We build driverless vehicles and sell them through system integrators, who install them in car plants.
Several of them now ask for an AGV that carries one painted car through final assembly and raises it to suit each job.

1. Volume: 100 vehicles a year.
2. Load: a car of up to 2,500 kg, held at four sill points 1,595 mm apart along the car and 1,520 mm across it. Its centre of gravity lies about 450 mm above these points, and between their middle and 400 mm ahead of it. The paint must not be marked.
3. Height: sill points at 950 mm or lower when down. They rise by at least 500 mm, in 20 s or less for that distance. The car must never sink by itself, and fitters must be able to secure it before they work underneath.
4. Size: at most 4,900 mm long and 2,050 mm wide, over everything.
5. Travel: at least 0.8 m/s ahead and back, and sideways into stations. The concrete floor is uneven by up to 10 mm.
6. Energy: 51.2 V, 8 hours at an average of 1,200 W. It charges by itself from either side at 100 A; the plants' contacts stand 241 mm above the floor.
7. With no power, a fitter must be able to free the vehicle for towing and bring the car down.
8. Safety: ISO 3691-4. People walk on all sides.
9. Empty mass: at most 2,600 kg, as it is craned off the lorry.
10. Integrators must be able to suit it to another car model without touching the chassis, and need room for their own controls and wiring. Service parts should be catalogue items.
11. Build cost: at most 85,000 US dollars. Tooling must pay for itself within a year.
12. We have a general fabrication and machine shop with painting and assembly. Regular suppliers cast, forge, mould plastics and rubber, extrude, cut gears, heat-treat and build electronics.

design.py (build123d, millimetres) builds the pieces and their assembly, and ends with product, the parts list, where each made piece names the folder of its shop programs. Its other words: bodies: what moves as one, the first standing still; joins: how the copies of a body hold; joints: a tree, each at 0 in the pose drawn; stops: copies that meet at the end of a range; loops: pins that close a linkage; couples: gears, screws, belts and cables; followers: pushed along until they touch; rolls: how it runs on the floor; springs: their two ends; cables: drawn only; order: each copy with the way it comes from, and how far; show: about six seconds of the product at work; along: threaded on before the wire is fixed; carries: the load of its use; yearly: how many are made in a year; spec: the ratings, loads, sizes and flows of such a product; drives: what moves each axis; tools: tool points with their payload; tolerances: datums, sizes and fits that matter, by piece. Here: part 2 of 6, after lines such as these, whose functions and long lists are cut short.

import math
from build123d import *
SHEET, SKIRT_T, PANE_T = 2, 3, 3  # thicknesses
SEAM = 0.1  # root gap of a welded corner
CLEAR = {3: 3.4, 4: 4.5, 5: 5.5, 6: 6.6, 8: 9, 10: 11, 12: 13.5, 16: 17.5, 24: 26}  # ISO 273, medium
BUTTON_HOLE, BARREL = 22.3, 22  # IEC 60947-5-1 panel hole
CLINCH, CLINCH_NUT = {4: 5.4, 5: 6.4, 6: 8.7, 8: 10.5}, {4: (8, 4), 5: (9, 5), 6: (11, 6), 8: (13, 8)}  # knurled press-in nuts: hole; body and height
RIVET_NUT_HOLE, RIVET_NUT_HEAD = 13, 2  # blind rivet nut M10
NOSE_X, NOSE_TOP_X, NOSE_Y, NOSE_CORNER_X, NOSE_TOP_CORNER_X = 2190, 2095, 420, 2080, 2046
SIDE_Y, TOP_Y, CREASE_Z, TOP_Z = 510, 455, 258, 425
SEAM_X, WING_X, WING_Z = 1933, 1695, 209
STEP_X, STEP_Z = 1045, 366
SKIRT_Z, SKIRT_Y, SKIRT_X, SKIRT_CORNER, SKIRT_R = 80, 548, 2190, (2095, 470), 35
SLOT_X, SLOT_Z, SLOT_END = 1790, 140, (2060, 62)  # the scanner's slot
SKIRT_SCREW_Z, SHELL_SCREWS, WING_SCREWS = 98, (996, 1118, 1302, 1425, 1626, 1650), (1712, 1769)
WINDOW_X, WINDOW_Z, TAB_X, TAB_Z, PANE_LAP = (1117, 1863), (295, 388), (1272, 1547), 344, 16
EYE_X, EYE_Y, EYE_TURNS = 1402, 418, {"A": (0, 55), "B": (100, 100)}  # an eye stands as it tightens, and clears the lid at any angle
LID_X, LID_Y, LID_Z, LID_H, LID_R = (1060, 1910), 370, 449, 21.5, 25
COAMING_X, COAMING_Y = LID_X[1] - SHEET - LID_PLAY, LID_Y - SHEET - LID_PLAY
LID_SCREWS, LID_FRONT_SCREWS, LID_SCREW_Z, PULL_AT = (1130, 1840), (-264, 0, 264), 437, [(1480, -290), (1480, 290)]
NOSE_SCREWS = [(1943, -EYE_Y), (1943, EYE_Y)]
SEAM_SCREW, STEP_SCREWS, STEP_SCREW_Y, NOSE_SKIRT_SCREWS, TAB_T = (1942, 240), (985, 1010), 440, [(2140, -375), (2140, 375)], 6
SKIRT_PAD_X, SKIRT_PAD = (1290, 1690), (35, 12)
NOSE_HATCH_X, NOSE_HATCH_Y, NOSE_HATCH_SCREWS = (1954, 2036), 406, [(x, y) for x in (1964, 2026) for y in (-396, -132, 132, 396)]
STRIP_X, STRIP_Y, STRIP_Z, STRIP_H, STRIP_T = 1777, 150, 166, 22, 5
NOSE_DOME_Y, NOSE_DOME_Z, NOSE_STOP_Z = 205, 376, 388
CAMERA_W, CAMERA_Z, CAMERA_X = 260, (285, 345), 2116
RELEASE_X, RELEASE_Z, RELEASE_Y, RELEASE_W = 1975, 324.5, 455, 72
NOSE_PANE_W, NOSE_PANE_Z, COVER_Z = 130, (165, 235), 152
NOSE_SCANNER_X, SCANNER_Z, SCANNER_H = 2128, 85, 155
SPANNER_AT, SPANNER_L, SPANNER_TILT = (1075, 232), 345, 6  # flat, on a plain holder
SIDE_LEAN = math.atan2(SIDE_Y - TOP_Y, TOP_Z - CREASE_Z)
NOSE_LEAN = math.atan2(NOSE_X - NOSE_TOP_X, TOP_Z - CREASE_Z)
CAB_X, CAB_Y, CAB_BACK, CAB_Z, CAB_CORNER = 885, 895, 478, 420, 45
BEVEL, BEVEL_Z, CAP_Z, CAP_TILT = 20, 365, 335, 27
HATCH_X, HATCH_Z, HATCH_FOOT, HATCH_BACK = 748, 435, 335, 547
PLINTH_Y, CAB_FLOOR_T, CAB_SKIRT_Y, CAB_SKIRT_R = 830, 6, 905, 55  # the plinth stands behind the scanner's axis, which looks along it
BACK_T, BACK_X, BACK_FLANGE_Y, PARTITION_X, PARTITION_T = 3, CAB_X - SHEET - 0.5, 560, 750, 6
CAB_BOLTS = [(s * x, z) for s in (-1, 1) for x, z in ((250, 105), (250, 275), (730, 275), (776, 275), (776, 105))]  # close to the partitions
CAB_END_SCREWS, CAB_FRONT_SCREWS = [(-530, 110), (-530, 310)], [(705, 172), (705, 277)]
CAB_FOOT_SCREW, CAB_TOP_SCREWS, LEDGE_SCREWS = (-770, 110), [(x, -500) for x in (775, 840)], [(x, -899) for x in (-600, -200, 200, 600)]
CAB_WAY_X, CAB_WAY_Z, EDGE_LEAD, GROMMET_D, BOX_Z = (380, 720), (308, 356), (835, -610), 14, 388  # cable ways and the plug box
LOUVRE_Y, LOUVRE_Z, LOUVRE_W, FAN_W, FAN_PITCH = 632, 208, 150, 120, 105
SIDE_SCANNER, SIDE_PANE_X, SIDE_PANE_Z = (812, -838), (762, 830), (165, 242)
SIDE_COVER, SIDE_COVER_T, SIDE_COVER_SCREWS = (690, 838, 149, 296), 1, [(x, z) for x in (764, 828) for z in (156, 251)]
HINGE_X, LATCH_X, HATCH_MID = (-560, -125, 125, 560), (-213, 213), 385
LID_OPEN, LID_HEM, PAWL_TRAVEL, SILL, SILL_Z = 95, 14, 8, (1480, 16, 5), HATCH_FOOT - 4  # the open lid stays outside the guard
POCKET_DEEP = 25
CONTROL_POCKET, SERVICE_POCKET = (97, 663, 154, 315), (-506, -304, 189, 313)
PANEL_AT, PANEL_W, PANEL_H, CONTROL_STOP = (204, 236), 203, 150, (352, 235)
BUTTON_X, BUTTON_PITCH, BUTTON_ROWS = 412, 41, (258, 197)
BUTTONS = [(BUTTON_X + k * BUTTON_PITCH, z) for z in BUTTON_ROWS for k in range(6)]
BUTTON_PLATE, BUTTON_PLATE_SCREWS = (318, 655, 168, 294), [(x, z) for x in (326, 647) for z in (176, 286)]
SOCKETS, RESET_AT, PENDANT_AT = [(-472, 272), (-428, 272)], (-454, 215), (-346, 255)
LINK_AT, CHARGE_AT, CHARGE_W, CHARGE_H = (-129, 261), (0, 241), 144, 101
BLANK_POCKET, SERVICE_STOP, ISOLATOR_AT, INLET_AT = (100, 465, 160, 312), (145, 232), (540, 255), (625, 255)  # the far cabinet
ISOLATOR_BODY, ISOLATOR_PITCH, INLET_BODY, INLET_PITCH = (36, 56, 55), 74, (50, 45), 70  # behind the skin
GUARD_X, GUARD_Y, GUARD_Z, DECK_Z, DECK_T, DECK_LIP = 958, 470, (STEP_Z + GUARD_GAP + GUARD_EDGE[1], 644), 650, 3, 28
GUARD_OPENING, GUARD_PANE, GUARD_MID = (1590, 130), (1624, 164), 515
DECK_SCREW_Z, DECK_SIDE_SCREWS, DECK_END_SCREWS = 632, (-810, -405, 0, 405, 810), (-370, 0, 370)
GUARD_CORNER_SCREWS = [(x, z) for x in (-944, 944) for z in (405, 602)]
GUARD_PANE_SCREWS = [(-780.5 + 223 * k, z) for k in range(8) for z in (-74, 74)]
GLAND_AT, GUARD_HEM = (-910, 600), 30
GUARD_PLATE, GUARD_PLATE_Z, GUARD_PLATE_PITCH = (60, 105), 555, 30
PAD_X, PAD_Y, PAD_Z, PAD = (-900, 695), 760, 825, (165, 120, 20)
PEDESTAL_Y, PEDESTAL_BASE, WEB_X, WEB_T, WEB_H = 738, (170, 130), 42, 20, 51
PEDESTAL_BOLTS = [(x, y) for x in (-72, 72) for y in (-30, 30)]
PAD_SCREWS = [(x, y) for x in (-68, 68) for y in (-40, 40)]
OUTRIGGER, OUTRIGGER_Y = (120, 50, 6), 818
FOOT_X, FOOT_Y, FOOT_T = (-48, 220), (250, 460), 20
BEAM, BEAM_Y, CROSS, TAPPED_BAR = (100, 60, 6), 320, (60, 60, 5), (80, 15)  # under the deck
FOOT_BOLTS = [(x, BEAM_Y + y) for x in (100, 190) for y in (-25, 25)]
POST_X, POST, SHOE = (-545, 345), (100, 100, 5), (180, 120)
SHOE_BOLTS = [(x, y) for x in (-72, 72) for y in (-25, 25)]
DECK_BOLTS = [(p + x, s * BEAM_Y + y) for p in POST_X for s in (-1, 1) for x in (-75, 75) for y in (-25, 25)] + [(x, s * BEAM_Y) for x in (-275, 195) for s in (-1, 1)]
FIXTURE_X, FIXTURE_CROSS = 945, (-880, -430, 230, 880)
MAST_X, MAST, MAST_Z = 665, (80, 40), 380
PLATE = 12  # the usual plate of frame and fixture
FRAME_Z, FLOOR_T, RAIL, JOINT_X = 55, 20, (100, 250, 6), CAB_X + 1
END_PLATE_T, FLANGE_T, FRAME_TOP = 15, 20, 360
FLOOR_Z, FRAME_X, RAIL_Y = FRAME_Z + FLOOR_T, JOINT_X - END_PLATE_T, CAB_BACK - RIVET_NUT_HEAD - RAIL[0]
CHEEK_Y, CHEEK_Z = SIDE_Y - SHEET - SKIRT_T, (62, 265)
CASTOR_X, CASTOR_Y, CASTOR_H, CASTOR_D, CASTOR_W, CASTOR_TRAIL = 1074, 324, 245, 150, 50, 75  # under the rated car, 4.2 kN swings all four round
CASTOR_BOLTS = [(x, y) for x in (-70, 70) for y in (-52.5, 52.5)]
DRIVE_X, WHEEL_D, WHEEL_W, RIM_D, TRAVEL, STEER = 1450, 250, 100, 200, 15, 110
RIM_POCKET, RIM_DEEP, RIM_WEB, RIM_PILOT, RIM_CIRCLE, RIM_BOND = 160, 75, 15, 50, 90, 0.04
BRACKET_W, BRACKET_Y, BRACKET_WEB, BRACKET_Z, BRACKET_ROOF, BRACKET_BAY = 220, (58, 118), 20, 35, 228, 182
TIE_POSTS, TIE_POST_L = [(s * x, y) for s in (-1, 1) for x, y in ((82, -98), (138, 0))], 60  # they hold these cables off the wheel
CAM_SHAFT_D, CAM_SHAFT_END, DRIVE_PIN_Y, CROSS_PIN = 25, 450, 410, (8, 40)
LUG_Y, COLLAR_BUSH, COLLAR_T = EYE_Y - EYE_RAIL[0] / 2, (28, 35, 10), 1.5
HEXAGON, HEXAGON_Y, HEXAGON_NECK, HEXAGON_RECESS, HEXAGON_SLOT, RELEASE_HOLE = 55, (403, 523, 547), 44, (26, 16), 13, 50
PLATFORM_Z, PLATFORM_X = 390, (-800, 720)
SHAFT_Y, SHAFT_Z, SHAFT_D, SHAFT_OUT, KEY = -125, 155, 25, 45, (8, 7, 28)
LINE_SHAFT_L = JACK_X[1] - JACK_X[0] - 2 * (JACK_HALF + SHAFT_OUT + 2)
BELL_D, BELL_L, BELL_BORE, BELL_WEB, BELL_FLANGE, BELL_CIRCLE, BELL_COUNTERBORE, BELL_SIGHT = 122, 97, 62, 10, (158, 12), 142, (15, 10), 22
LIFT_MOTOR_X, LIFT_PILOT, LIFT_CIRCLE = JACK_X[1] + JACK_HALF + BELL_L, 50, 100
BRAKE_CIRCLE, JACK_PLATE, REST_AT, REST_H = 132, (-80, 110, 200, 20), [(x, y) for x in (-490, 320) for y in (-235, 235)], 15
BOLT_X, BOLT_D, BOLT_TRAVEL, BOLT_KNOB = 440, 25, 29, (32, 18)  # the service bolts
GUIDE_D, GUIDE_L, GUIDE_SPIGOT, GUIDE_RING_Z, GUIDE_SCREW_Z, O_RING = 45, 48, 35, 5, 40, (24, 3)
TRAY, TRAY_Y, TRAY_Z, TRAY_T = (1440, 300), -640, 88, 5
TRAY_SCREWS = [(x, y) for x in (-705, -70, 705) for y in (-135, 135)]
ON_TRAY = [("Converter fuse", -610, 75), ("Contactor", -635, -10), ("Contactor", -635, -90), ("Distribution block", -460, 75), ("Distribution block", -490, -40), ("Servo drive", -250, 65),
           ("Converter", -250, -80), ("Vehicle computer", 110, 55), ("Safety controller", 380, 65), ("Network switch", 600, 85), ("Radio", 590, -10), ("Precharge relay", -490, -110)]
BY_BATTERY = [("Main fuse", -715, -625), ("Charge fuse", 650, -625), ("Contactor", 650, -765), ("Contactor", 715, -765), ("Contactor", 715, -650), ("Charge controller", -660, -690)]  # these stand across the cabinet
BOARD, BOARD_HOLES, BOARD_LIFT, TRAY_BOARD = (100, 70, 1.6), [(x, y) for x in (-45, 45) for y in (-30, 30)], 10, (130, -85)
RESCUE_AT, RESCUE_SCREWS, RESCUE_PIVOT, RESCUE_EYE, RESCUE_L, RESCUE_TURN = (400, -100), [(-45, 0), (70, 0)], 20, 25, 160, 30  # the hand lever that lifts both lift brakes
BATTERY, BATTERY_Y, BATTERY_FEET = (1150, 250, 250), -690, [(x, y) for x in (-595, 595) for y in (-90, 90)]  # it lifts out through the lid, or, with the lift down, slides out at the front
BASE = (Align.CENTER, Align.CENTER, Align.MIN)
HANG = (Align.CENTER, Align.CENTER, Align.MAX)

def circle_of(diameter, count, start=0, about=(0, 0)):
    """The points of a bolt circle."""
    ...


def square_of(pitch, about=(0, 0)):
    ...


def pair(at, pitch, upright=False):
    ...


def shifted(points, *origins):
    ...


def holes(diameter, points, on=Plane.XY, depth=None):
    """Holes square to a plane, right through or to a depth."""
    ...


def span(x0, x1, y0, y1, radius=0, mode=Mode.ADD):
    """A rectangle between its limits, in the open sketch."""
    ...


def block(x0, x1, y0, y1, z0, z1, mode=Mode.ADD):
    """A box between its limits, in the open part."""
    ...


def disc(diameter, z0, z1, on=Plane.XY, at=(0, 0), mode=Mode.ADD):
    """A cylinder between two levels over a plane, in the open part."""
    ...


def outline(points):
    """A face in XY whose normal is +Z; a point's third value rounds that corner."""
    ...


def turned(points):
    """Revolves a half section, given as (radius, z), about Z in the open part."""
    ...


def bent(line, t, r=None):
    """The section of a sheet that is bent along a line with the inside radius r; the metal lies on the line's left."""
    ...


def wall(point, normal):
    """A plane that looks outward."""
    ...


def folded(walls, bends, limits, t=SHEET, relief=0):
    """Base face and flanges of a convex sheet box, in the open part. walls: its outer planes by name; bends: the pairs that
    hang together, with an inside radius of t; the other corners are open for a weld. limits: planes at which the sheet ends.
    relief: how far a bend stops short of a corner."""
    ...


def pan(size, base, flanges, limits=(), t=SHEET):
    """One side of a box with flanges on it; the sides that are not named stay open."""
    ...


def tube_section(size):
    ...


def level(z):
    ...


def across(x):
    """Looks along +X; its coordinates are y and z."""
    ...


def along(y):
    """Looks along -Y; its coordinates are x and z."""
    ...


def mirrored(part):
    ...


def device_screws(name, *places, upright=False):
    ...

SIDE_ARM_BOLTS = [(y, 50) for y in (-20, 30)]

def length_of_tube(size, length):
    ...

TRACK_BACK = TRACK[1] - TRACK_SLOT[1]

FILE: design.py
def make_rest_post():
    height = PLATFORM_Z - REST_H - FLOOR_Z
    with BuildPart() as post:
        Box(35, 35, height, align=BASE)
        holes(8, [(0, 0)], level(height), 28)
    return post.part


def make_bolt_guide():
    """Welded into the back of a platform track; an O-ring in its bore keeps the service bolt where it is set."""
    bore, spigot, r, groove = BOLT_D / 2, GUIDE_SPIGOT / 2 - 0.05, GUIDE_D / 2, O_RING[0] / 2 + O_RING[1]
    with BuildPart() as guide:
        turned([(bore, -TRACK_BACK), (spigot - 0.5, -TRACK_BACK), (spigot, 0.5 - TRACK_BACK), (spigot, 0), (r, 0), (r, GUIDE_L - 1), (r - 1, GUIDE_L), (bore + 1, GUIDE_L), (bore, GUIDE_L - 1),
                (bore, GUIDE_RING_Z + 2), (groove, GUIDE_RING_Z + 2), (groove, GUIDE_RING_Z - 2), (bore, GUIDE_RING_Z - 2)])
        holes(6, [(0, GUIDE_SCREW_Z)], across(r), r - bore + 2)
    return guide.part


BOLT_NECK = (20, GUIDE_SCREW_Z - 3, GUIDE_SCREW_Z + 4 + BOLT_TRAVEL)


def make_service_bolt():
    """Pushed in from beside the raised guard, it stands behind the roller, and the platform can't sink; a set screw in its neck keeps it captive."""
    r, (neck, start, end), tip, knob = BOLT_D / 2 - 0.04, BOLT_NECK, 3 - TRACK_BACK, GUIDE_L + BOLT_TRAVEL
    head, top = BOLT_KNOB[0] / 2, knob + BOLT_KNOB[1]
    with BuildPart() as bolt:
        turned([(0, tip), (r - 1.5, tip), (r, tip + 1.5), (r, start), (neck / 2, start), (neck / 2, end), (r, end), (r, knob), (head, knob), (head, top - 2), (head - 2, top), (0, top)])
    return bolt.part


KEY_AT = 18  # a key's middle from the shaft's end


def make_line_shaft():
    with BuildPart() as shaft:
        with Locations(Plane.YZ):
            Cylinder(SHAFT_D / 2 - 0.01, LINE_SHAFT_L)
        chamfer(shaft.edges().filter_by(GeomType.CIRCLE), 0.8)
        with BuildSketch(level(SHAFT_D / 2 - 4)):
            with GridLocations(LINE_SHAFT_L - 2 * KEY_AT, 0, 2, 1):
                SlotOverall(KEY[2], KEY[0])  # DIN 6885 A
        extrude(amount=5, mode=Mode.SUBTRACT)
    return shaft.part


BELL_BOLTS, LIFT_MOTOR_BOLTS = circle_of(BELL_CIRCLE, 4, 15), circle_of(LIFT_CIRCLE, 4, 45)


def make_bell_housing():
    """Centres the lift motor on the jack's worm: both registers are bored in one chucking, H7."""
    bore, pilot, r, flange, neck, web = BELL_BORE / 2, LIFT_PILOT / 2, BELL_D / 2, BELL_FLANGE[0] / 2, BELL_FLANGE[1], BELL_L - BELL_WEB
    with BuildPart() as bell:
        turned([(bore + 1, 0), (flange - 1, 0), (flange, 1), (flange, neck), (r, neck), (r, BELL_L - 1), (r - 1, BELL_L), (pilot + 1, BELL_L), (pilot, BELL_L - 1), (pilot, web), (bore, web), (bore, 1)])
        holes(CLEAR[8], BELL_BOLTS + LIFT_MOTOR_BOLTS)
        holes(BELL_COUNTERBORE[0], LIFT_MOTOR_BOLTS, depth=BELL_COUNTERBORE[1])
        holes(BELL_SIGHT, [(0, SHAFT_OUT - KEY_AT)], along(r), r)  # the key's way to the coupling's clamp screw
    return bell.part


# ======== Fixture

SHOE_Z = PLATFORM_Z + BEAM[1] + TAPPED_BAR[1]
FIXTURE_Z = DECK_Z - DECK_T - TAPPED_BAR[1] - BEAM[1]
OUTRIGGER_Z = DECK_Z + FOOT_T
SEAT_Z = OUTRIGGER_Z + OUTRIGGER[1]
OUTRIGGER_BOLTS = [(p + x, s * y) for p in PAD_X for s in (-1, 1) for x, y in FOOT_BOLTS]
MAST_SCREWS = [(MAST_X + x, FIXTURE_Z + BEAM[1] / 2) for x in (-20, 20)]


def make_post_shoe():
    with BuildPart() as shoe:
        with BuildSketch():
            RectangleRounded(*SHOE, 6)
        extrude(amount=PLATE)
        holes(CLEAR[10], SHOE_BOLTS)
        holes(20, [(0, 0)])  # vent
    return shoe.part


def make_fixture_post():
    return length_of_tube((POST[0], 80, POST[2]), FIXTURE_Z - SHOE_Z - PLATE)


def make_fixture_beam():
    with BuildPart() as beam:
        extrude(across(-FIXTURE_X) * tube_section(BEAM), 2 * FIXTURE_X)
        holes(6, [(x, 0) for x, z in MAST_SCREWS], along(0))
    return beam.part


def make_beam_cap():
    with BuildPart() as cap:
        Box(2 * FIXTURE_X, *TAPPED_BAR, align=BASE)
        holes(10, [(x, y - BEAM_Y) for x, y in DECK_BOLTS if y > 0])
        holes(12, [(x, y - BEAM_Y) for x, y in OUTRIGGER_BOLTS if y > 0])
    return cap.part


def make_fixture_deck():
    x, y = GUARD_X - SHEET, GUARD_Y - SHEET
    with BuildPart() as deck:
        pan((-x, x, -y, y, DECK_Z - DECK_LIP, DECK_Z), "+z", ("-x", "+x", "-y", "+y"), t=DECK_T)
        holes(CLEAR[10], DECK_BOLTS)
        holes(CLEAR[12], OUTRIGGER_BOLTS)
        holes(CLINCH[5], [(u, DECK_SCREW_Z) for u in DECK_SIDE_SCREWS], along(0))
        holes(CLINCH[5], [(u, DECK_SCREW_Z) for u in DECK_END_SCREWS], across(0))
    return deck.part


def make_right_guard_side():
    face = along(-GUARD_Y)
    with BuildPart() as panel:
        extrude(across(-GUARD_X) * bent([(-GUARD_Y, GUARD_Z[1]), (-GUARD_Y, GUARD_Z[0]), (GUARD_HEM - GUARD_Y, GUARD_Z[0])], SHEET), 2 * GUARD_X)
        for s in (-1, 1):
            block(s * (GUARD_X - 28), s * NOSE_X, -GUARD_Y, 0, 0, GUARD_Z[0] + 2 * SHEET + 1, Mode.SUBTRACT)
        with BuildSketch(face):
            with Locations((0, GUARD_MID)):
                RectangleRounded(*GUARD_OPENING, 20)
        extrude(amount=-SHEET, mode=Mode.SUBTRACT)
        holes(6.5, [(x, DECK_SCREW_Z) for x in DECK_SIDE_SCREWS] + GUARD_CORNER_SCREWS, face, 3)  # wide, for the long pattern
        holes(CLINCH[4], shifted(GUARD_PANE_SCREWS, (0, GUARD_MID)), face, 3)
        holes(BUTTON_HOLE, [GLAND_AT], face, 3)
    return panel.part


def make_left_guard_side():
    return mirrored(make_right_guard_side())


def make_guard_end():
    y = GUARD_Y - SHEET
    with BuildPart() as panel:
        pan((GUARD_X - 26, GUARD_X, -y, y, *GUARD_Z), "+x", ("-y", "+y", "-z"))
        for side in (-1, 1):
            block(0, GUARD_X, side * (y - 2 * SHEET), side * GUARD_Y, DECK_Z - DECK_LIP - 1, DECK_Z, Mode.SUBTRACT)
        holes(CLINCH[5], [p for p in GUARD_CORNER_SCREWS if p[0] > 0], along(0))
        holes(CLEAR[5], [(u, DECK_SCREW_Z) for u in DECK_END_SCREWS], across(0))
        holes(CLINCH[4], pair((0, GUARD_PLATE_Z), GUARD_PLATE_PITCH), across(0))
    return panel.part


def make_guard_end_plate():
    with BuildPart() as plate:
        with BuildSketch():
            RectangleRounded(*GUARD_PLATE, 4)
        extrude(amount=SHEET)
        holes(CLEAR[4], pair((0, 0), GUARD_PLATE_PITCH))
    return plate.part


def make_guard_pane():
    with BuildPart() as pane:
        with BuildSketch():
            RectangleRounded(*GUARD_PANE, 25)
        extrude(amount=PANE_T)
        holes(5.5, GUARD_PANE_SCREWS)  # wide, so that the pane can grow
    return pane.part


def mast_section():
    """Slotted aluminium profile, 80 x 40, slot 8."""
    with BuildSketch() as section:
        Rectangle(*MAST)
        with GridLocations(MAST[0] / 2, MAST[1] - 9, 2, 2):
            Rectangle(8, 9, mode=Mode.SUBTRACT)
        with GridLocations(MAST[0] - 9, 0, 2, 1):
            Rectangle(9, 8, mode=Mode.SUBTRACT)
        Rectangle(18, 28, mode=Mode.SUBTRACT)
    return section.sketch


def make_cable_mast():
    # An upright for the wiring of a fixture's options
    with BuildPart() as mast:
        extrude(mast_section(), DECK_Z - 5 - MAST_Z)
        holes(CLEAR[6], shifted(MAST_SCREWS, (-MAST_X, -MAST_Z)), along(0))
    return mast.part


def make_outrigger_beam():
    with BuildPart() as beam:
        extrude(along(OUTRIGGER_Y) * tube_section(OUTRIGGER), 2 * OUTRIGGER_Y)
        holes(14, [(0, s * 600) for s in (-1, 1)], level(-OUTRIGGER[1] / 2), OUTRIGGER[2] + 1)  # vents
    return beam.part


def make_outrigger_cap():
    with BuildPart() as cap:
        with BuildSketch():
            RectangleRounded(OUTRIGGER[0] - 4, OUTRIGGER[1] - 4, 10)
        extrude(amount=5)
    return cap.part


def make_outrigger_foot():
    with BuildPart() as foot:
        with BuildSketch():
            span(*FOOT_X, *FOOT_Y, 5)
        extrude(amount=FOOT_T)
        holes(CLEAR[12], FOOT_BOLTS)
    return foot.part


SENSOR_X, SENSOR_TAB_SCREWS = -118, PEDESTAL_BOLTS[:2]


def make_pedestal_seat():
    with BuildPart() as seat:
        with BuildSketch():
            RectangleRounded(PEDESTAL_BASE[0] + 6, PEDESTAL_BASE[1] + 6, 4)
        extrude(amount=PLATE)
        holes(10, PEDESTAL_BOLTS)
    return seat.part


def make_pedestal_base():
    with BuildPart() as base:
        with BuildSketch():
            RectangleRounded(*PEDESTAL_BASE, 3)
        extrude(amount=PLATE)
        holes(CLEAR[10], PEDESTAL_BOLTS)
    return base.part


def make_pedestal_web():
    """Leans outboard, toward +X."""
    with BuildPart() as web:
        extrude(outline([(-55, 0), (50, 0), (72, WEB_H), (-12, WEB_H), (-32, 14, 10), (-55, 14)]), WEB_T)
    return web.part


def make_pedestal_top():
    with BuildPart() as top:
        with BuildSketch():
            RectangleRounded(*PAD[:2], 3)
        extrude(amount=10)
        holes(6, PAD_SCREWS)
    return top.part


def make_sill_pad():
    with BuildPart() as pad:
        with BuildSketch():
            RectangleRounded(*PAD[:2], 3)
        extrude(amount=PAD[2])
        holes(CLEAR[6], PAD_SCREWS)
        holes(12, PAD_SCREWS, level(PAD[2]), 12)
    return pad.part


def make_sensor_tab():
    with BuildPart() as tab:
        with BuildSketch():
            span(-140, -60, -45, 45, 6)
        extrude(amount=5)
        holes(CLEAR[10], SENSOR_TAB_SCREWS)
        holes(BUTTON_HOLE, [(SENSOR_X, 0)])
    return tab.part


# ======== End housing

LEAN = Plane(origin=(0, -SIDE_Y, CREASE_Z), x_dir=(1, 0, 0), z_dir=(0, -math.cos(SIDE_LEAN), math.sin(SIDE_LEAN)))
FAR_LEAN = Plane(origin=(0, SIDE_Y, CREASE_Z), x_dir=(-1, 0, 0), z_dir=(0, math.cos(SIDE_LEAN), math.sin(SIDE_LEAN)))
BROW = Plane(origin=(NOSE_X, 0, CREASE_Z), x_dir=(0, 1, 0), z_dir=(math.cos(NOSE_LEAN), 0, math.sin(NOSE_LEAN)))


def up_side(z):
    """How far up the leaning side a height lies."""
    return (z - CREASE_Z) / math.cos(SIDE_LEAN)


def up_brow(z):
    return (z - CREASE_Z) / math.cos(NOSE_LEAN)


def window_outline(lap, radius):
    (x0, x1), (t0, t1) = WINDOW_X, TAB_X
    low, high, tab = up_side(WINDOW_Z[0]) - lap, up_side(WINDOW_Z[1]) + lap, up_side(TAB_Z) + lap
    corners = [(x0 - lap, low), (x1 + lap, low), (x1 + lap, high), (t1 - lap, high), (t1 - lap, tab), (t0 + lap, tab), (t0 + lap, high), (x0 - lap, high)]
    return [(x, v, radius) for x, v in corners]


def window_screws():
    (x0, x1), (t0, t1), out = WINDOW_X, TAB_X, PANE_LAP / 2
    low, high, tab = up_side(WINDOW_Z[0]) - out, up_side(WINDOW_Z[1]) + out, up_side(TAB_Z) + out
    return [*[(x0 - out + k * (x1 - x0 + 2 * out) / 3, low) for k in range(4)], (x1 + out, high), (t1 - out, high), (t1 - 25, tab), (t0 + 25, tab), (t0 + out, high), (x0 - out, high)]


SPANNER_PLANE = Plane(origin=(SPANNER_AT[0], SIDE_Y, SPANNER_AT[1]), x_dir=(math.cos(math.radians(SPANNER_TILT)), 0, -math.sin(math.radians(SPANNER_TILT))), z_dir=(0, 1, 0))
SPANNER_SCREWS = [(0, 0), (SPANNER_L - 90, 0)]


def side_shell():
    line = [(-COAMING_Y, LID_Z - 5), (-COAMING_Y, TOP_Z), (-TOP_Y, TOP_Z), (-SIDE_Y, CREASE_Z), (-SIDE_Y, SKIRT_Z + 3)]
    with BuildPart() as shell:
        extrude(across(JOINT_X) * bent(line, SHEET), SEAM_X - 1 - JOINT_X)
        for x0, x1 in ((0, LID_X[0] + LID_R), (LID_X[1] - LID_R, NOSE_X)):
            block(x0, x1, -LID_Y, 0, STEP_Z, LID_Z, Mode.SUBTRACT)
        block(WING_X - 1, NOSE_X, -SKIRT_Y, 0, 0, WING_Z + 1, Mode.SUBTRACT)
        extrude(LEAN * outline([(0, up_side(STEP_Z)), (STEP_X, up_side(STEP_Z)), (STEP_X, 300), (0, 300)]), 100, both=True, mode=Mode.SUBTRACT)
        extrude(LEAN * outline(window_outline(0, 6)), 4, both=True, mode=Mode.SUBTRACT)
        holes(CLINCH[4], window_screws(), LEAN, 4)
        holes(CLEAR[6], [(x, SKIRT_SCREW_Z) for x in SHELL_SCREWS], along(-SIDE_Y), 4)
        holes(CLEAR[24], [(EYE_X, -EYE_Y)], level(TOP_Z), 4)
        holes(CLINCH[5], [(x, LID_SCREW_Z) for x in LID_SCREWS], along(-COAMING_Y), 3)
    return shell.part


def make_right_side_shell():
    return side_shell()


def make_left_side_shell():
    with BuildPart() as shell:
        add(side_shell())
        mirror(about=Plane.XZ, mode=Mode.REPLACE)
    return shell.part


def make_step_cover():
    """Closes the step under the fixture; it lies between the side shells."""
    half = lambda z: SIDE_Y - (z - CREASE_Z) * math.tan(SIDE_LEAN) - SHEET / math.cos(SIDE_LEAN) - SEAM
    line = [(LID_X[0] + LID_R - SEAM, TOP_Z), (STEP_X, TOP_Z), (STEP_X, STEP_Z), (JOINT_X, STEP_Z)]
    with BuildPart() as cover:
        extrude(along(SIDE_Y) * bent(line, SHEET), 2 * SIDE_Y)
        for s in (-1, 1):
            edge = [(half(STEP_Z + 2), 300), (half(STEP_Z + 2), STEP_Z + 2), (half(TOP_Z - 4), TOP_Z - 4), (LID_Y - SEAM, TOP_Z - 4), (LID_Y - SEAM, 500), (600, 500), (600, 300)]
            extrude(across(0) * outline([(s * y, z) for y, z in edge]), NOSE_X, mode=Mode.SUBTRACT)
        holes(8, [(x, s * STEP_SCREW_Y) for x in STEP_SCREWS for s in (-1, 1)], level(STEP_Z), 3)  # wide, for the welded shell
    return cover.part


def tab(x0, x1, y0, y1, d, points):
    """A small plate that is welded behind a skin and takes its screws"""
    with BuildPart() as plate:
        block(x0, x1, y0, y1, 0, TAB_T)
        holes(d, points)
    return plate.part


def make_step_tab():
    return tab(JOINT_X + FLANGE_T, STEP_SCREWS[1] + 14, -15, 15, 6, [(x, 0) for x in STEP_SCREWS])


def make_seam_tab():
    return tab(-40, 12, -12, 12, 5, [(0, 0)])


def make_skirt_pad():
    (x0, x1), (width, height) = SKIRT_PAD_X, SKIRT_PAD
    with BuildPart() as pad:
        extrude(along(width / 2) * outline([(x0, 0), (x1, 0), (x1 - height * math.tan(math.radians(60)), height), (x0 + height, height)]), width)
    return pad.part


def make_lid_coaming():
    """Closes the top between lid and nose, and takes the lid's front screws."""
    face, straight = COAMING_X, LID_Y - LID_R
    with BuildPart() as coaming:
        extrude(along(straight) * bent([(SEAM_X - 1, TOP_Z), (face, TOP_Z), (face, LID_Z - 5)], SHEET), 2 * straight)
        with BuildSketch(level(TOP_Z)):
            for s in (-1, 1):
                span(face + 3 * SHEET, SEAM_X - 1, s * straight, s * (LID_Y - SEAM))
                span(LID_X[1] - LID_R + SEAM, SEAM_X - 1, s * (straight + SHEET), s * (LID_Y - SEAM))
        extrude(amount=-SHEET)
        holes(CLINCH[5], [(y, LID_SCREW_Z) for y in LID_FRONT_SCREWS], across(face), 3)
    return coaming.part


def make_end_pane():
    with BuildPart() as pane:
        extrude(outline(window_outline(PANE_LAP, 8)), PANE_T)
        holes(5.5, window_screws())
    return pane.part


PULL, PULL_PITCH = (170, 60, 5), 150

def make_end_lid():
    with BuildPart() as lid:
        with BuildSketch():
            span(*LID_X, -LID_Y, LID_Y, LID_R)
            with Locations(*PULL_AT):
                RectangleRounded(126, 42, 4, mode=Mode.SUBTRACT)
        extrude(amount=SHEET)
        holes(CLEAR[4], shifted(pair((0, 0), PULL_PITCH), *PULL_AT))
    return lid.part


def lid_rim(end):
    """Half of the lid's rim: round its rear (0) or its front (1)."""
    side, middle = 2 * end - 1, sum(LID_X) / 2
    line = [(middle + side * SEAM / 2, -side * LID_Y), (LID_X[end], -side * LID_Y), (LID_X[end], side * LID_Y), (middle + side * SEAM / 2, side * LID_Y)]
    extrude(level(LID_Z - SHEET) * bent(line, SHEET, LID_R - SHEET), SHEET - LID_H)
    holes(6.5, [(LID_SCREWS[end], LID_SCREW_Z)], along(0))  # wide, for the welded shell


def make_rear_lid_rim():
    with BuildPart() as rim:
        lid_rim(0)
    return rim.part


def make_front_lid_rim():
    with BuildPart() as rim:
        lid_rim(1)
        holes(6.5, [(y, LID_SCREW_Z) for y in LID_FRONT_SCREWS], across(LID_X[1]), 3)
    return rim.part


def cut_corners(front, side, corner, out):
    """An end with its corners cut off, from above and from side to side, so far outside. corner: the x and the y at which a cut begins."""
    slant = math.atan2(side - corner[1], front - corner[0])
    a, b = (corner[0] + out * math.tan(slant / 2), side + out), (front + out, corner[1] + out * math.tan(math.pi / 4 - slant / 2))
    return [(a[0], -a[1]), (b[0], -b[1]), b, a]


def nose_plan(out=0):
    return cut_corners(NOSE_X, SIDE_Y, (NOSE_CORNER_X, NOSE_Y), out)


def make_nose_band():
    with BuildPart() as band:
        extrude(level(SKIRT_Z) * bent([(WING_X, -SIDE_Y), *nose_plan(), (WING_X, SIDE_Y)], SHEET), CREASE_Z - SKIRT_Z - SEAM)
        block(0, SEAM_X, -SKIRT_Y, SKIRT_Y, WING_Z, TOP_Z, Mode.SUBTRACT)
        block(SLOT_X, 2 * NOSE_X, -SKIRT_Y, SKIRT_Y, 0, SLOT_Z, Mode.SUBTRACT)
        holes(CLEAR[6], [(x, SKIRT_SCREW_Z) for x in WING_SCREWS], along(0))
        holes(CLEAR[5], [SEAM_SCREW], along(0))
        holes(7, [(STRIP_X + 90, STRIP_Z)], along(0))  # leads of the light strips
        block(NOSE_CORNER_X, NOSE_X, -CAMERA_W / 2, CAMERA_W / 2, COVER_Z, CREASE_Z, Mode.SUBTRACT)
    return band.part


def make_sensor_cover():
    """Lies flush in the nose, under the camera's pocket and round the scanner's window."""
    half, top = CAMERA_W / 2 - SEAM, BROW.from_local_coords((0, up_brow(CAMERA_Z[0])))
    with BuildPart() as cover:
        extrude(along(half) * bent([(NOSE_X, COVER_Z + SEAM), (NOSE_X, CREASE_Z), (top.X, top.Z)], SHEET), 2 * half)
        with BuildSketch(across(NOSE_X)):
            span(-NOSE_PANE_W / 2, NOSE_PANE_W / 2, *NOSE_PANE_Z, 3)
        extrude(amount=-SHEET, mode=Mode.SUBTRACT)
    return cover.part


def make_nose_hatch():
    with BuildPart() as hatch:
        with BuildSketch():
            span(*NOSE_HATCH_X, -NOSE_HATCH_Y, NOSE_HATCH_Y, 5)
        extrude(amount=SHEET)
        holes(CLEAR[4], NOSE_HATCH_SCREWS)
    return hatch.part


def make_nose_hood():
    top_corner = Vector(NOSE_TOP_CORNER_X, TOP_Y, TOP_Z)
    a, b = Vector(NOSE_CORNER_X, SIDE_Y, CREASE_Z), Vector(NOSE_X, NOSE_Y, CREASE_Z)
    n = (top_corner - a).cross(b - a)
    walls = {"top": level(TOP_Z), "brow": BROW, "right": LEAN, "left": FAR_LEAN, "left cheek": wall(a, n), "right cheek": wall((a.X, -a.Y, a.Z), (n.X, -n.Y, n.Z))}
    with BuildPart() as hood:
        folded(walls, [("top", name) for name in ("left cheek", "right cheek", "brow", "left", "right")], [wall((SEAM_X, 0, 0), (-1, 0, 0)), wall((0, 0, CREASE_Z), (0, 0, -1))], relief=SHEET)
        holes(CLEAR[6], NOSE_SCREWS, level(TOP_Z), 4)
        holes(CLINCH[4], NOSE_HATCH_SCREWS, level(TOP_Z), 4)
        holes(BUTTON_HOLE, [(-NOSE_DOME_Y, up_brow(NOSE_DOME_Z)), (NOSE_DOME_Y, up_brow(NOSE_DOME_Z)), (0, up_brow(NOSE_STOP_Z))], BROW, 4)
        with BuildSketch(BROW):
            span(-CAMERA_W / 2, CAMERA_W / 2, -10, up_brow(CAMERA_Z[1]), 2)
        with BuildSketch(level(TOP_Z)):
            span(NOSE_HATCH_X[0] + 18, NOSE_HATCH_X[1] - 18, 26 - NOSE_HATCH_Y, NOSE_HATCH_Y - 26, 8)
        with BuildSketch(FAR_LEAN):
            span(-RELEASE_X - RELEASE_W / 2, -RELEASE_X + RELEASE_W / 2, up_side(RELEASE_Z - RELEASE_W / 2), up_side(RELEASE_Z + RELEASE_W / 2), 2)
        extrude(amount=4, both=True, mode=Mode.SUBTRACT)
    return hood.part


CAMERA_MID = sum(CAMERA_Z) / 2


def make_camera_pocket():
    with BuildPart() as pocket:
        pan((CAMERA_X - SHEET, NOSE_X, -CAMERA_W / 2 - SHEET, CAMERA_W / 2 + SHEET, CAMERA_Z[0] - 3, CAMERA_Z[1] + 1), "-x", ("-y", "+y", "-z", "+z"), [BROW.offset(-SHEET - 0.1)])
        holes(CLEAR[4], [(-30, CAMERA_MID), (30, CAMERA_MID)], across(CAMERA_X), 3)
        holes(16, [(0, CAMERA_MID)], across(CAMERA_X), 3)  # passes a USB-C plug
    return pocket.part


def make_release_pocket():
    half = RELEASE_W / 2 + SHEET
    with BuildPart() as pocket:
        pan((RELEASE_X - half, RELEASE_X + half, RELEASE_Y - SHEET, SIDE_Y, RELEASE_Z - half - 1, RELEASE_Z + half - 1), "-y", ("-x", "+x", "-z", "+z"), [FAR_LEAN.offset(-SHEET - 0.1)])
        holes(RELEASE_HOLE, [(RELEASE_X, RELEASE_Z)], along(RELEASE_Y), 3)
    return pocket.part


def make_nose_floor():
    inside, way = SIDE_Y - SHEET - 0.1, SLOT_END[1] - 4
    with BuildPart() as floor:
        with BuildSketch():
            add(outline([(SLOT_X, -inside), *[(x, y, 3) for x, y in nose_plan(-SHEET - 0.1)], (SLOT_X, inside)]))
            span(SLOT_X - 100, NOSE_SCANNER_X + 54, -way, way, 50, Mode.SUBTRACT)
        extrude(amount=SHEET)
    return floor.part


SLOT_START = (SLOT_X + 6, SIDE_Y - 5)


def make_slot_wall():
    with BuildPart() as strip:
        Box(round(math.dist(SLOT_START, SLOT_END)), SLOT_Z - SKIRT_Z, SHEET)
    return strip.part


def nose_skirt_outline(out=0):
    return [(WING_X, -SKIRT_Y - out), *[(x, y, SKIRT_R + out) for x, y in cut_corners(SKIRT_X, SKIRT_Y, SKIRT_CORNER, out)], (WING_X, SKIRT_Y + out)]


def make_nose_skirt():
    with BuildPart() as skirt:
        with BuildSketch():
            add(outline(nose_skirt_outline()))
            span(0, SLOT_X, -SIDE_Y + SHEET, SIDE_Y - SHEET, mode=Mode.SUBTRACT)
        extrude(amount=SKIRT_T)
        holes(CLINCH[5], NOSE_SKIRT_SCREWS)
    return skirt.part


def make_right_side_skirt():
    foot = SKIRT_Z - SKIRT_T
    with BuildPart() as skirt:
        extrude(across(JOINT_X + 1) * bent([(-SKIRT_Y, foot), (-CHEEK_Y, foot), (-CHEEK_Y, SKIRT_SCREW_Z + 18)], SKIRT_T), SLOT_X - 6 - JOINT_X)
        block(WING_X - 1, NOSE_X, -SKIRT_Y, 0, 0, SKIRT_Z + SKIRT_T, Mode.SUBTRACT)
        holes(CLEAR[6], [(x, SKIRT_SCREW_Z) for x in SHELL_SCREWS + WING_SCREWS], along(-CHEEK_Y), 5)
    return skirt.part


def make_left_side_skirt():
    return mirrored(make_right_side_skirt())


def clear_pane(width, height):
    with BuildPart() as pane:
        with BuildSketch():
            RectangleRounded(width, height, 4)
        extrude(amount=PANE_T)
    return pane.part


def make_nose_scanner_window():
    return clear_pane(NOSE_PANE_W + 20, NOSE_PANE_Z[1] - NOSE_PANE_Z[0] + 20)


def make_side_scanner_window():
    return clear_pane(SIDE_PANE_X[1] - SIDE_PANE_X[0] + 12, SIDE_PANE_Z[1] - SIDE_PANE_Z[0] + 12)


def make_spanner():
    """Open-ended, 55 across flats, for the hexagon in the nose."""
    with BuildPart() as spanner:
        with BuildSketch():
            SlotCenterPoint((SPANNER_L / 2, 0), (SPANNER_L, 0), 32)
            with Locations((SPANNER_L, 0)):
                Circle(46)
            span(SPANNER_L - 16, SPANNER_L + 70, -27.7, 27.7, 12, Mode.SUBTRACT)
        extrude(amount=8)
        holes(CLEAR[6], SPANNER_SCREWS)
    return spanner.part


def make_spanner_holder():
    with BuildPart() as holder:
        with BuildSketch():
            span(-20, SPANNER_L + 60, -14, 50, 14)
        extrude(amount=10)
        holes(6, SPANNER_SCREWS)
    return holder.part


# ======== Cabinet

FRONT, POCKET_FACE, BUTTON_FACE = along(-CAB_Y), along(POCKET_DEEP - CAB_Y), along(POCKET_DEEP - SHEET - CAB_Y)


def corner_walls(side):
    """The outer planes of a cabinet's corner toward +X (1) or -X (-1)."""
    tilt, rise = math.radians(CAP_TILT), CAB_Z - BEVEL_Z
    middle = (side * (CAB_X - CAB_CORNER / 2), CAB_CORNER / 2 - CAB_Y, CAP_Z)
    return {"front": FRONT, "end": wall((side * CAB_X, 0, 0), (side, 0, 0)), "corner": wall(middle, (side, -1, 0)), "top": level(CAB_Z),
            "front bevel": wall((0, -CAB_Y, BEVEL_Z), (0, -rise, BEVEL)), "end bevel": wall((side * CAB_X, 0, BEVEL_Z), (side * rise, 0, BEVEL)),
            "cap": Plane(origin=middle, x_dir=(1, side, 0), z_dir=(side * math.cos(tilt), -math.cos(tilt), math.sqrt(2) * math.sin(tilt)))}


CHARGE_SCREWS = [(x, z) for x in (-62, 62) for z in (-33, 33)]
LINK_PITCH = 50
POWER_SCREWS = pair(ISOLATOR_AT, ISOLATOR_PITCH, True) + square_of(INLET_PITCH, INLET_AT)


def cabinet_skin(pockets):
    right, left = corner_walls(1), corner_walls(-1)
    walls = {"front": FRONT, "right corner": right["corner"], "left corner": left["corner"], "right": right["end"], "left": left["end"]}
    limits = [right["cap"], left["cap"], level(BEVEL_Z - SEAM), wall((0, 0, SKIRT_Z + SEAM), (0, 0, -1)), wall((0, -CAB_BACK, 0), (0, 1, 0))]
    folded(walls, [("front", "right corner"), ("front", "left corner"), ("right corner", "right"), ("left corner", "left")], limits)
    block(-CAB_X, CAB_X, -CAB_Y, -PLINTH_Y, 0, SLOT_Z, Mode.SUBTRACT)
    block(-PARTITION_X, PARTITION_X, -CAB_Y, 0, HATCH_FOOT - 2, CAB_Z, Mode.SUBTRACT)
    for x0, x1, z0, z1 in (*pockets, (*SIDE_PANE_X, *SIDE_PANE_Z)):
        extrude(FRONT * outline([(x0, z0, 2), (x1, z0, 2), (x1, z1, 2), (x0, z1, 2)]), -SHEET, mode=Mode.SUBTRACT)
    holes(CLEAR[6], CAB_FRONT_SCREWS, FRONT, 3)
    holes(CLINCH[5], shifted(CHARGE_SCREWS, CHARGE_AT), FRONT, 3)
    holes(CLEAR[4], pair(LINK_AT, LINK_PITCH, True), FRONT, 3)
    holes(14, [LINK_AT], FRONT, 3)
    holes(80, [CHARGE_AT], FRONT, 3)  # 10 clear of the live nuts
    holes(3, SIDE_COVER_SCREWS, FRONT, 3)
    holes(CLEAR[6], [*CAB_END_SCREWS, CAB_FOOT_SCREW], across(0))
    holes(CLEAR[4], square_of(FAN_PITCH, (-LOUVRE_Y, LOUVRE_Z)), across(0))
    holes(FAN_W - 4, [(-LOUVRE_Y, LOUVRE_Z)], across(0))


def make_operator_skin():
    with BuildPart() as skin:
        cabinet_skin([CONTROL_POCKET, SERVICE_POCKET])
    return skin.part


def make_service_skin():
    with BuildPart() as skin:
        cabinet_skin([BLANK_POCKET])
        with BuildSketch(FRONT):
            with Locations(ISOLATOR_AT):
                RectangleRounded(ISOLATOR_BODY[0] + 3, ISOLATOR_BODY[1] + 3, 2)
        extrude(amount=-SHEET, mode=Mode.SUBTRACT)
        holes(INLET_BODY[0] + 2, [INLET_AT], FRONT, 3)
        holes(CLEAR[4], POWER_SCREWS, FRONT, 3)
    return skin.part


def panel_pocket(limits):
    x0, x1, z0, z1 = limits
    pan((x0 - SHEET, x1 + SHEET, SHEET - CAB_Y, POCKET_DEEP + SHEET - CAB_Y, z0 - SHEET, z1 + SHEET), "+y", ("-x", "+x", "-z", "+z"))


PANEL_SCREWS = [(x, z) for x in (-92, 92) for z in (-64, 64)]


def make_control_pocket():
    with BuildPart() as pocket:
        panel_pocket(CONTROL_POCKET)
        holes(CLINCH[4], BUTTON_PLATE_SCREWS, POCKET_FACE, 3)
        holes(CLEAR[4], shifted(PANEL_SCREWS, PANEL_AT), POCKET_FACE, 3)
        with BuildSketch(POCKET_FACE):
            with Locations(PANEL_AT):
                RectangleRounded(PANEL_W - 31, PANEL_H - 17, 2)
            span(CONTROL_STOP[0] - 18, BUTTONS[-1][0] + 19, BUTTON_ROWS[1] - 23, BUTTON_ROWS[0] + 23, 2)
        extrude(amount=-SHEET, mode=Mode.SUBTRACT)
    return pocket.part


def make_button_plate():
    with BuildPart() as plate:
        with BuildSketch():
            span(*BUTTON_PLATE, 3)
        extrude(amount=SHEET)
        holes(BUTTON_HOLE, [*BUTTONS, CONTROL_STOP])
        holes(CLEAR[4], BUTTON_PLATE_SCREWS)
    return plate.part


def make_side_scanner_cover():
    with BuildPart() as cover:
        with BuildSketch():
            span(*SIDE_COVER, 3)
            span(*SIDE_PANE_X, *SIDE_PANE_Z, 2, Mode.SUBTRACT)
        extrude(amount=SIDE_COVER_T)
        holes(CLEAR[6], CAB_FRONT_SCREWS)
        holes(CLEAR[3], SIDE_COVER_SCREWS)
    return cover.part


def make_socket_pocket():
    with BuildPart() as pocket:
        panel_pocket(SERVICE_POCKET)
        holes(BUTTON_HOLE, [*SOCKETS, RESET_AT, PENDANT_AT], POCKET_FACE, 3)
    return pocket.part


def make_blank_pocket():
    with BuildPart() as pocket:
        panel_pocket(BLANK_POCKET)
        holes(BUTTON_HOLE, [SERVICE_STOP], POCKET_FACE, 3)
    return pocket.part


def corner_deck(side):
    corner = corner_walls(side)
    limits = [corner["cap"], wall((side * PARTITION_X, 0, 0), (-side, 0, 0)), wall((0, -CAB_BACK, 0), (0, 1, 0)), wall((0, 0, BEVEL_Z), (0, 0, -1))]
    with BuildPart() as deck:
        folded({name: corner[name] for name in ("top", "front bevel", "end bevel")}, [("top", "front bevel"), ("top", "end bevel")], limits)
        holes(6.5, [(side * x, y) for x, y in CAB_TOP_SCREWS], level(CAB_Z), 3)
    return deck.part


def make_right_corner_deck():
    return corner_deck(1)


def make_left_corner_deck():
    return corner_deck(-1)


CAP_T, CAP_DEEP, DOME_UP = 3, 22, 47


def corner_room(out):
    """The cabinet's corner, so far outside its skin, down to the cap's rim; the corner's flat lies on XY."""
    walls = corner_walls(1)
    home = walls["cap"].location.inverse()
    with BuildPart() as room:
        block(-200, 200, -200, 200, -CAP_DEEP, 50)
        for plane in walls.values():
            split(bisect_by=Plane(home * plane.offset(out).location), keep=Keep.BOTTOM)
        fillet([edge for edge in room.edges() if edge.center().Z > 0.01 - CAP_DEEP], 1 + out)
    return room.part


def make_corner_cap():
    foot = Plane(corner_walls(1)["cap"].location.inverse() * level(CAP_Z - 15).location)
    with BuildPart() as cap:
        add(corner_room(CAP_T + 0.1))
        add(corner_room(0.1), mode=Mode.SUBTRACT)
        split(bisect_by=foot, keep=Keep.TOP)
        holes(BUTTON_HOLE + 0.2, [(0, DOME_UP)])
    return cap.part


def make_cabinet_plinth():
    inside = -CAB_Y + SHEET + 0.1
    with BuildPart() as plinth:
        extrude(across(10 - CAB_X) * bent([(inside, SLOT_Z + SHEET), (SHEET - PLINTH_Y, SLOT_Z + SHEET), (SHEET - PLINTH_Y, SKIRT_Z + SEAM)][::-1], SHEET), CAB_X - 10 + HATCH_X)
        extrude(level(SLOT_Z - 1) * outline([(-CAB_X, CAB_CORNER - CAB_Y - SHEET), (6 - CAB_X, CAB_CORNER - CAB_Y - SHEET), (CAB_CORNER + 6 - CAB_X, -CAB_Y - SHEET), (-CAB_X, -CAB_Y - SHEET)]), 5, mode=Mode.SUBTRACT)
    return plinth.part


def cabinet_outline(out=0):
    x, y = CAB_X + out, CAB_SKIRT_Y + out
    return [(-x, -CAB_BACK), (-x, -y, CAB_SKIRT_R + out), (x, -y, CAB_SKIRT_R + out), (x, -CAB_BACK)]


def make_cabinet_floor():
    with BuildPart() as floor:
        extrude(outline(cabinet_outline()), CAB_FLOOR_T)
        holes(6, shifted(TRAY_SCREWS, (0, TRAY_Y)))
        holes(CLINCH[8], shifted(BATTERY_FEET, (0, BATTERY_Y)))
        holes(5, [p for name, *at in BY_BATTERY for p in device_screws(name, at, upright=True)])
        holes(GROMMET_D, [EDGE_LEAD])
        holes(4, LEDGE_SCREWS)
    return floor.part


HINGE_Y, HINGE_PITCH, HINGE_LEAF = 1 - HATCH_BACK, 36, 18


def hinge_screws(side):
    return [p for x in HINGE_X for p in pair((x, HINGE_Y + side * HINGE_LEAF), HINGE_PITCH)]


def make_cabinet_back():
    with BuildPart() as back:
        pan((-BACK_X, BACK_X, -BACK_FLANGE_Y, -CAB_BACK, SKIRT_Z, HATCH_Z), "+y", ("-x", "+x", "+z"), t=BACK_T)
        block(-CAB_X, CAB_X, -CAB_Y, 2 - HATCH_BACK, CAB_Z, HATCH_Z, Mode.SUBTRACT)
        for s in (-1, 1):
            block(s * HATCH_X, s * CAB_X, -CAB_Y, 0, CAB_Z - SHEET - 1, HATCH_Z, Mode.SUBTRACT)
            block(s * (CAB_X - BEVEL - 4), s * CAB_X, -CAB_Y, 0, BEVEL_Z - 5, HATCH_Z, Mode.SUBTRACT)
        holes(CLEAR[10], CAB_BOLTS, along(-CAB_BACK), 4)
        with BuildSketch(along(-CAB_BACK)):
            for s in (-1, 1):
                span(s * CAB_WAY_X[0], s * CAB_WAY_X[1], *CAB_WAY_Z, 8)
        extrude(amount=BACK_T, mode=Mode.SUBTRACT)
        holes(CLINCH[5], device_screws("Plug box", (0, BOX_Z)), along(-CAB_BACK), 4)
        holes(CLINCH[6], CAB_END_SCREWS, across(0))
        holes(CLINCH[5], hinge_screws(1), level(HATCH_Z), 4)
    return back.part


def make_cabinet_partition():
    back, front, toe, top = -CAB_BACK - BACK_T, SHEET + 0.5 - CAB_Y, 4 - PLINTH_Y, CAB_Z - SHEET - 0.5
    with BuildPart() as partition:
        with BuildSketch():
            add(outline([(back, SKIRT_Z), (toe, SKIRT_Z), (toe, SLOT_Z + 4, 3), (front, SLOT_Z + 4), (front, BEVEL_Z), (front + BEVEL, top), (back, top)]))
            span(-760, -550, 130, 370, 40, Mode.SUBTRACT)
        extrude(amount=PARTITION_T)
        holes(6, shifted(SIDE_ARM_BOLTS, (SIDE_SCANNER[1], SCANNER_Z + SCANNER_H)))
    return partition.part


def make_skin_tab():
    with BuildPart() as tab:
        with BuildSketch():
            span(685, PARTITION_X, 155, 295)
        extrude(amount=PARTITION_T)
        holes(6, CAB_FRONT_SCREWS)
    return tab.part


def make_deck_tab():
    (x0, y), (x1, _) = CAB_TOP_SCREWS
    return tab((x0 - x1) / 2 - 12, (x1 - x0) / 2 + 12, -14, -CAB_BACK - BACK_T - y, 5, pair((0, 0), x1 - x0))


def make_floor_tab():
    return tab(-15, 15, SKIRT_Z - CAB_FOOT_SCREW[1], 15, 6, [(0, 0)])


HANDLE, HANDLE_PITCH, LATCH, LATCH_PITCH = (137, 83), 122, (30, 80), 66


def make_cabinet_lid():
    with BuildPart() as lid:
        pan((-HATCH_X, HATCH_X, -CAB_Y, -HATCH_BACK, HATCH_FOOT + 2 * SHEET + 1, HATCH_Z), "+z", ("-x", "+x", "-y"))
        block(-CAB_X, CAB_X, SHEET + 0.01 - CAB_Y, 0, 0, CAB_Z - 15, Mode.SUBTRACT)
        extrude(across(-SILL[0] / 2) * bent([(-CAB_Y, HATCH_MID), (-CAB_Y, HATCH_FOOT), (LID_HEM - CAB_Y, HATCH_FOOT)], SHEET), SILL[0])  # lies on the seal
        holes(CLINCH[5], hinge_screws(-1), level(HATCH_Z), 3)
        holes(CLEAR[4], pair((0, HATCH_MID), HANDLE_PITCH) + [p for u in LATCH_X for p in pair((u, HATCH_MID), LATCH_PITCH, True)], FRONT, 3)
        with BuildSketch(FRONT):
            with Locations((0, HATCH_MID)):
                RectangleRounded(108, 60, 3)
            with Locations(*[(u, HATCH_MID) for u in LATCH_X]):
                RectangleRounded(22, 50, 2)
        extrude(amount=-SHEET, mode=Mode.SUBTRACT)
    return lid.part


def make_lid_sill():
    """Stiffens the skin's edge under the lid, and carries seal and keepers"""
    with BuildPart() as sill:
        Box(*SILL, align=HANG)
    return sill.part


PAWL_Z, KEEPER_PLATE = (-22, -17), 5  # from the latch's middle


def make_latch_keeper():
    """A hook behind the latch; X runs inward from the skin's face, Y up from the sill."""
    nose, edge = HATCH_MID + PAWL_Z[1] + 0.5 - SILL_Z, SHEET + SILL[1]
    with BuildPart() as keeper:
        extrude(outline([(LID_HEM + 1.5, 0), (edge, 0), (edge, -SILL[2]), (40, -SILL[2], 6), (40, nose + 9, 4), (26, nose + 9), (21, nose + 3), (21, nose), (29, nose, 1), (29, 18, 4), (LID_HEM + 1.5, 7)]), KEEPER_PLATE)
    return keeper.part


def make_mounting_plate():
    with BuildPart() as plate:
        with BuildSketch():
            RectangleRounded(*TRAY, 8)
        extrude(amount=TRAY_T)
        holes(CLEAR[6], TRAY_SCREWS)
        holes(5, [p for name, x, y in ON_TRAY for p in device_screws(name, (x, y))] + shifted(RESCUE_SCREWS, RESCUE_AT))
        holes(3, shifted(BOARD_HOLES, TRAY_BOARD))
    return plate.part


# ======== Bought parts, to their outside sizes


def make_io_board():
    """Its cover reaches up to the mouths of its sockets."""
    with BuildPart() as board:
        with BuildSketch():
            RectangleRounded(*BOARD[:2], 3)
        extrude(amount=BOARD[2])
        block(-36, 36, -33, 33, BOARD[2], BOARD[2] + 9)
        holes(3.2, BOARD_HOLES)
    return board.part

CAP_HEAD = {3: (5.5, 2.5), 4: (7, 3), 5: (8.5, 4), 6: (10, 5), 8: (13, 6), 10: (16, 8), 12: (18, 10), 16: (24, 14)}  # ISO 4762: head, key
BUTTON_HEAD = {3: (5.7, 1.65, 2), 4: (7.6, 2.2, 2.5), 5: (9.5, 2.75, 3), 6: (10.5, 3.3, 4)}  # ISO 7380: head, height, key
HEXAGON_HEAD = {10: (16, 6.4), 12: (18, 7.5)}  # ISO 4017: flats, height


def hexagon(flats, z0, z1, mode=Mode.ADD):
    extrude(level(z0) * outline(circle_of(flats / math.cos(math.pi / 6), 6)), z1 - z0, mode=mode)


def shank(d, length):
    return [(0, -length), (d / 2 - 0.5, -length), (d / 2, 0.5 - length), (d / 2, 0)]


def make_cap_screw(d, length):
    head, key = CAP_HEAD[d]
    with BuildPart() as screw:
        turned([*shank(d, length), (head / 2, 0), (head / 2, 0.9 * d), (head / 2 - 0.1 * d, d), (0, d)])
        hexagon(key, 0.45 * d, d, Mode.SUBTRACT)
    return screw.part


def make_button_screw(d, length):
    head, height, key = BUTTON_HEAD[d]
    with BuildPart() as screw:
        turned([*shank(d, length), (head / 2, 0), (head / 2, 0.15 * height), (0.42 * head, 0.55 * height), (0.22 * head, height), (0, height)])
        hexagon(key, 0.4 * height, height, Mode.SUBTRACT)
    return screw.part


def make_hexagon_bolt(d, length):
    with BuildPart() as bolt:
        turned([*shank(d, length), (0, 0)])
        hexagon(HEXAGON_HEAD[d][0], 0, HEXAGON_HEAD[d][1])
    return bolt.part


def make_terminal_nut():
    with BuildPart() as nut:
        hexagon(16, 0, 8.4)
        Hole(5)
    return nut.part


def make_roller_nut():
    with BuildPart() as nut:
        hexagon(36, 0, 21.5)
        Hole(12)
    return nut.part


def make_clinch_nut(d):
    """Sits on the back of a sheet, with its knurled shank toward -Z."""
    knurl, (body, height) = CLINCH[d] / 2 + 0.04, CLINCH_NUT[d]
    with BuildPart() as nut:
        turned([(d / 2, -1.4), (knurl, -1.4), (knurl, 0), (body / 2, 0), (body / 2, height), (d / 2, height)])
    return nut.part


def make_rivet_nut():
    """As set in the rail's wall."""
    r, t = 6.45, RAIL[2]
    with BuildPart() as nut:
        turned([(5.5, RIVET_NUT_HEAD), (9.5, RIVET_NUT_HEAD), (9.5, 0), (r, 0), (r, -t), (8.75, -t), (8.75, -t - 1.9), (r, -t - 1.9), (r, -17.9), (5, -17.9), (5, -7.9), (5.5, -7.9)])
    return nut.part


def grommet(hole, bore, t):
    r, lead = hole / 2, bore / 2
    with BuildPart() as part:
        turned([(lead, -1.5), (r, -1.5), (r + 0.8, 0), (r, 0), (r, t), (r + 3, t), (r + 3, t + 2.5, 1.5), (lead, t + 2.5)])
    return part.part


def make_floor_grommet():
    return grommet(GROMMET_D, 4, CAB_FLOOR_T)


def make_hexagon_grommet():
    return grommet(RELEASE_HOLE, HEXAGON_NECK - 1.2, SHEET)  # its grip keeps the parked eccentrics on their stops


def make_tie_post():
    with BuildPart() as post:
        turned([*shank(6, 10), (0, 0)])
        hexagon(10, 0, TIE_POST_L)
    return post.part


CAB_WAY = (CAB_WAY_X[1] - CAB_WAY_X[0], CAB_WAY_Z[1] - CAB_WAY_Z[0])


def make_cable_entry_frame():
    with BuildPart() as frame:
        for out, z0, z1, mode in ((6, 0, 2, Mode.ADD), (0, -BACK_T, 0, Mode.ADD), (0.8, -BACK_T - 1.5, -BACK_T, Mode.ADD), (-2, -BACK_T - 1.5, 2, Mode.SUBTRACT)):
            with BuildSketch(level(z0)):
                RectangleRounded(CAB_WAY[0] + 2 * out, CAB_WAY[1] + 2 * out, 8 + out)
            extrude(amount=z1 - z0, mode=mode)
    return frame.part


def make_lid_seal():
    with BuildPart() as seal:  # the shut lid squeezes it to 4
        extrude(across(-SILL[0] / 2) * outline([(-5, 0), (5, 0), (5, 5.5, 3.5), (-5, 5.5, 3.5)]), SILL[0])
        extrude(across(-SILL[0] / 2) * outline([(-3.5, 1.5), (3.5, 1.5), (3.5, 4, 2), (-3.5, 4, 2)]), SILL[0], mode=Mode.SUBTRACT)
    return seal.part


def dowel(d, length):
    with BuildPart() as pin:
        Cylinder(d / 2, length, align=BASE)
        chamfer(pin.edges().filter_by(GeomType.CIRCLE), d / 10)
    return pin.part


def make_dowel():
    return dowel(12.015, 30)  # m6


def make_cross_pin():
    return dowel(*CROSS_PIN)


def make_collar_bush():
    bore, (outside, collar, length) = CAM_SHAFT_D / 2 + 0.03, COLLAR_BUSH
    with BuildPart() as bush:
        turned([(bore, -COLLAR_T), (collar / 2, -COLLAR_T), (collar / 2, 0), (outside / 2 - 0.02, 0), (outside / 2 - 0.02, length), (bore, length)])
    return bush.part


def make_bolt_ring():
    with BuildPart() as o_ring:
        Torus(sum(O_RING) / 2, O_RING[1] / 2)
    return o_ring.part


def make_set_screw():
    with BuildPart() as screw:
        turned([*shank(6, 12), (0, 0)])
        hexagon(3, -3.5, 0, Mode.SUBTRACT)
    return screw.part


def make_lifting_eye():
    """DIN 580 M24."""
    with BuildPart() as eye:
        turned([*shank(24, 36), (25, 0), (25, 8), (14, 15), (0, 15)])
        with Locations(Location((0, 0, 46), (90, 0, 0))):
            Torus(35, 9.5)
    return eye.part


def make_castor_plate():
    with BuildPart() as plate:
        extrude(level(CASTOR_H) * outline([(x, y, 10) for x, y in ((-87.5, -70), (87.5, -70), (87.5, 70), (-87.5, 70))]), -12)
        disc(130, CASTOR_H - 24, CASTOR_H - 12)
        disc(90.1, CASTOR_H - 24, CASTOR_H - 6, mode=Mode.SUBTRACT)
        holes(14, CASTOR_BOLTS)
    return plate.part


def make_castor_fork():
    r, head = CASTOR_D / 2, CASTOR_H - 37
    with BuildPart() as fork:
        disc(124, head, CASTOR_H - 24.1)
        disc(90, head, CASTOR_H - 6.1)
        extrude(along(12) * outline([(-CASTOR_TRAIL - 45, r - 32, 25), (25 - CASTOR_TRAIL, r - 32, 25), (55, head + 2), (-58, head + 2)]), 24)
        holes(30.1, [(-CASTOR_TRAIL, r)], along(0))
    return fork.part


def make_castor_wheels():
    r, out = CASTOR_D / 2, 14 + CASTOR_W
    half = [(15, 12.5), (30, 12.5), (30, 14), (r, 14, 5), (r, out, 5), (r - 22, out), (r - 26, out - 10), (34, out - 10), (30, out), (0, out)]
    with BuildPart() as wheels:
        turned([(u, -z, *k) for u, z, *k in half[::-1]] + half)
    return wheels.part


def make_drive_tread():
    with BuildPart() as tread:
        turned([(RIM_D / 2, 0), (WHEEL_D / 2, 0, 8), (WHEEL_D / 2, WHEEL_W, 8), (RIM_D / 2, WHEEL_W)])
    return tread.part


HUB_Z, REDUCER_SEAT = WHEEL_W / 2 - RIM_DEEP, BRACKET_Y[0] + BRACKET_WEB
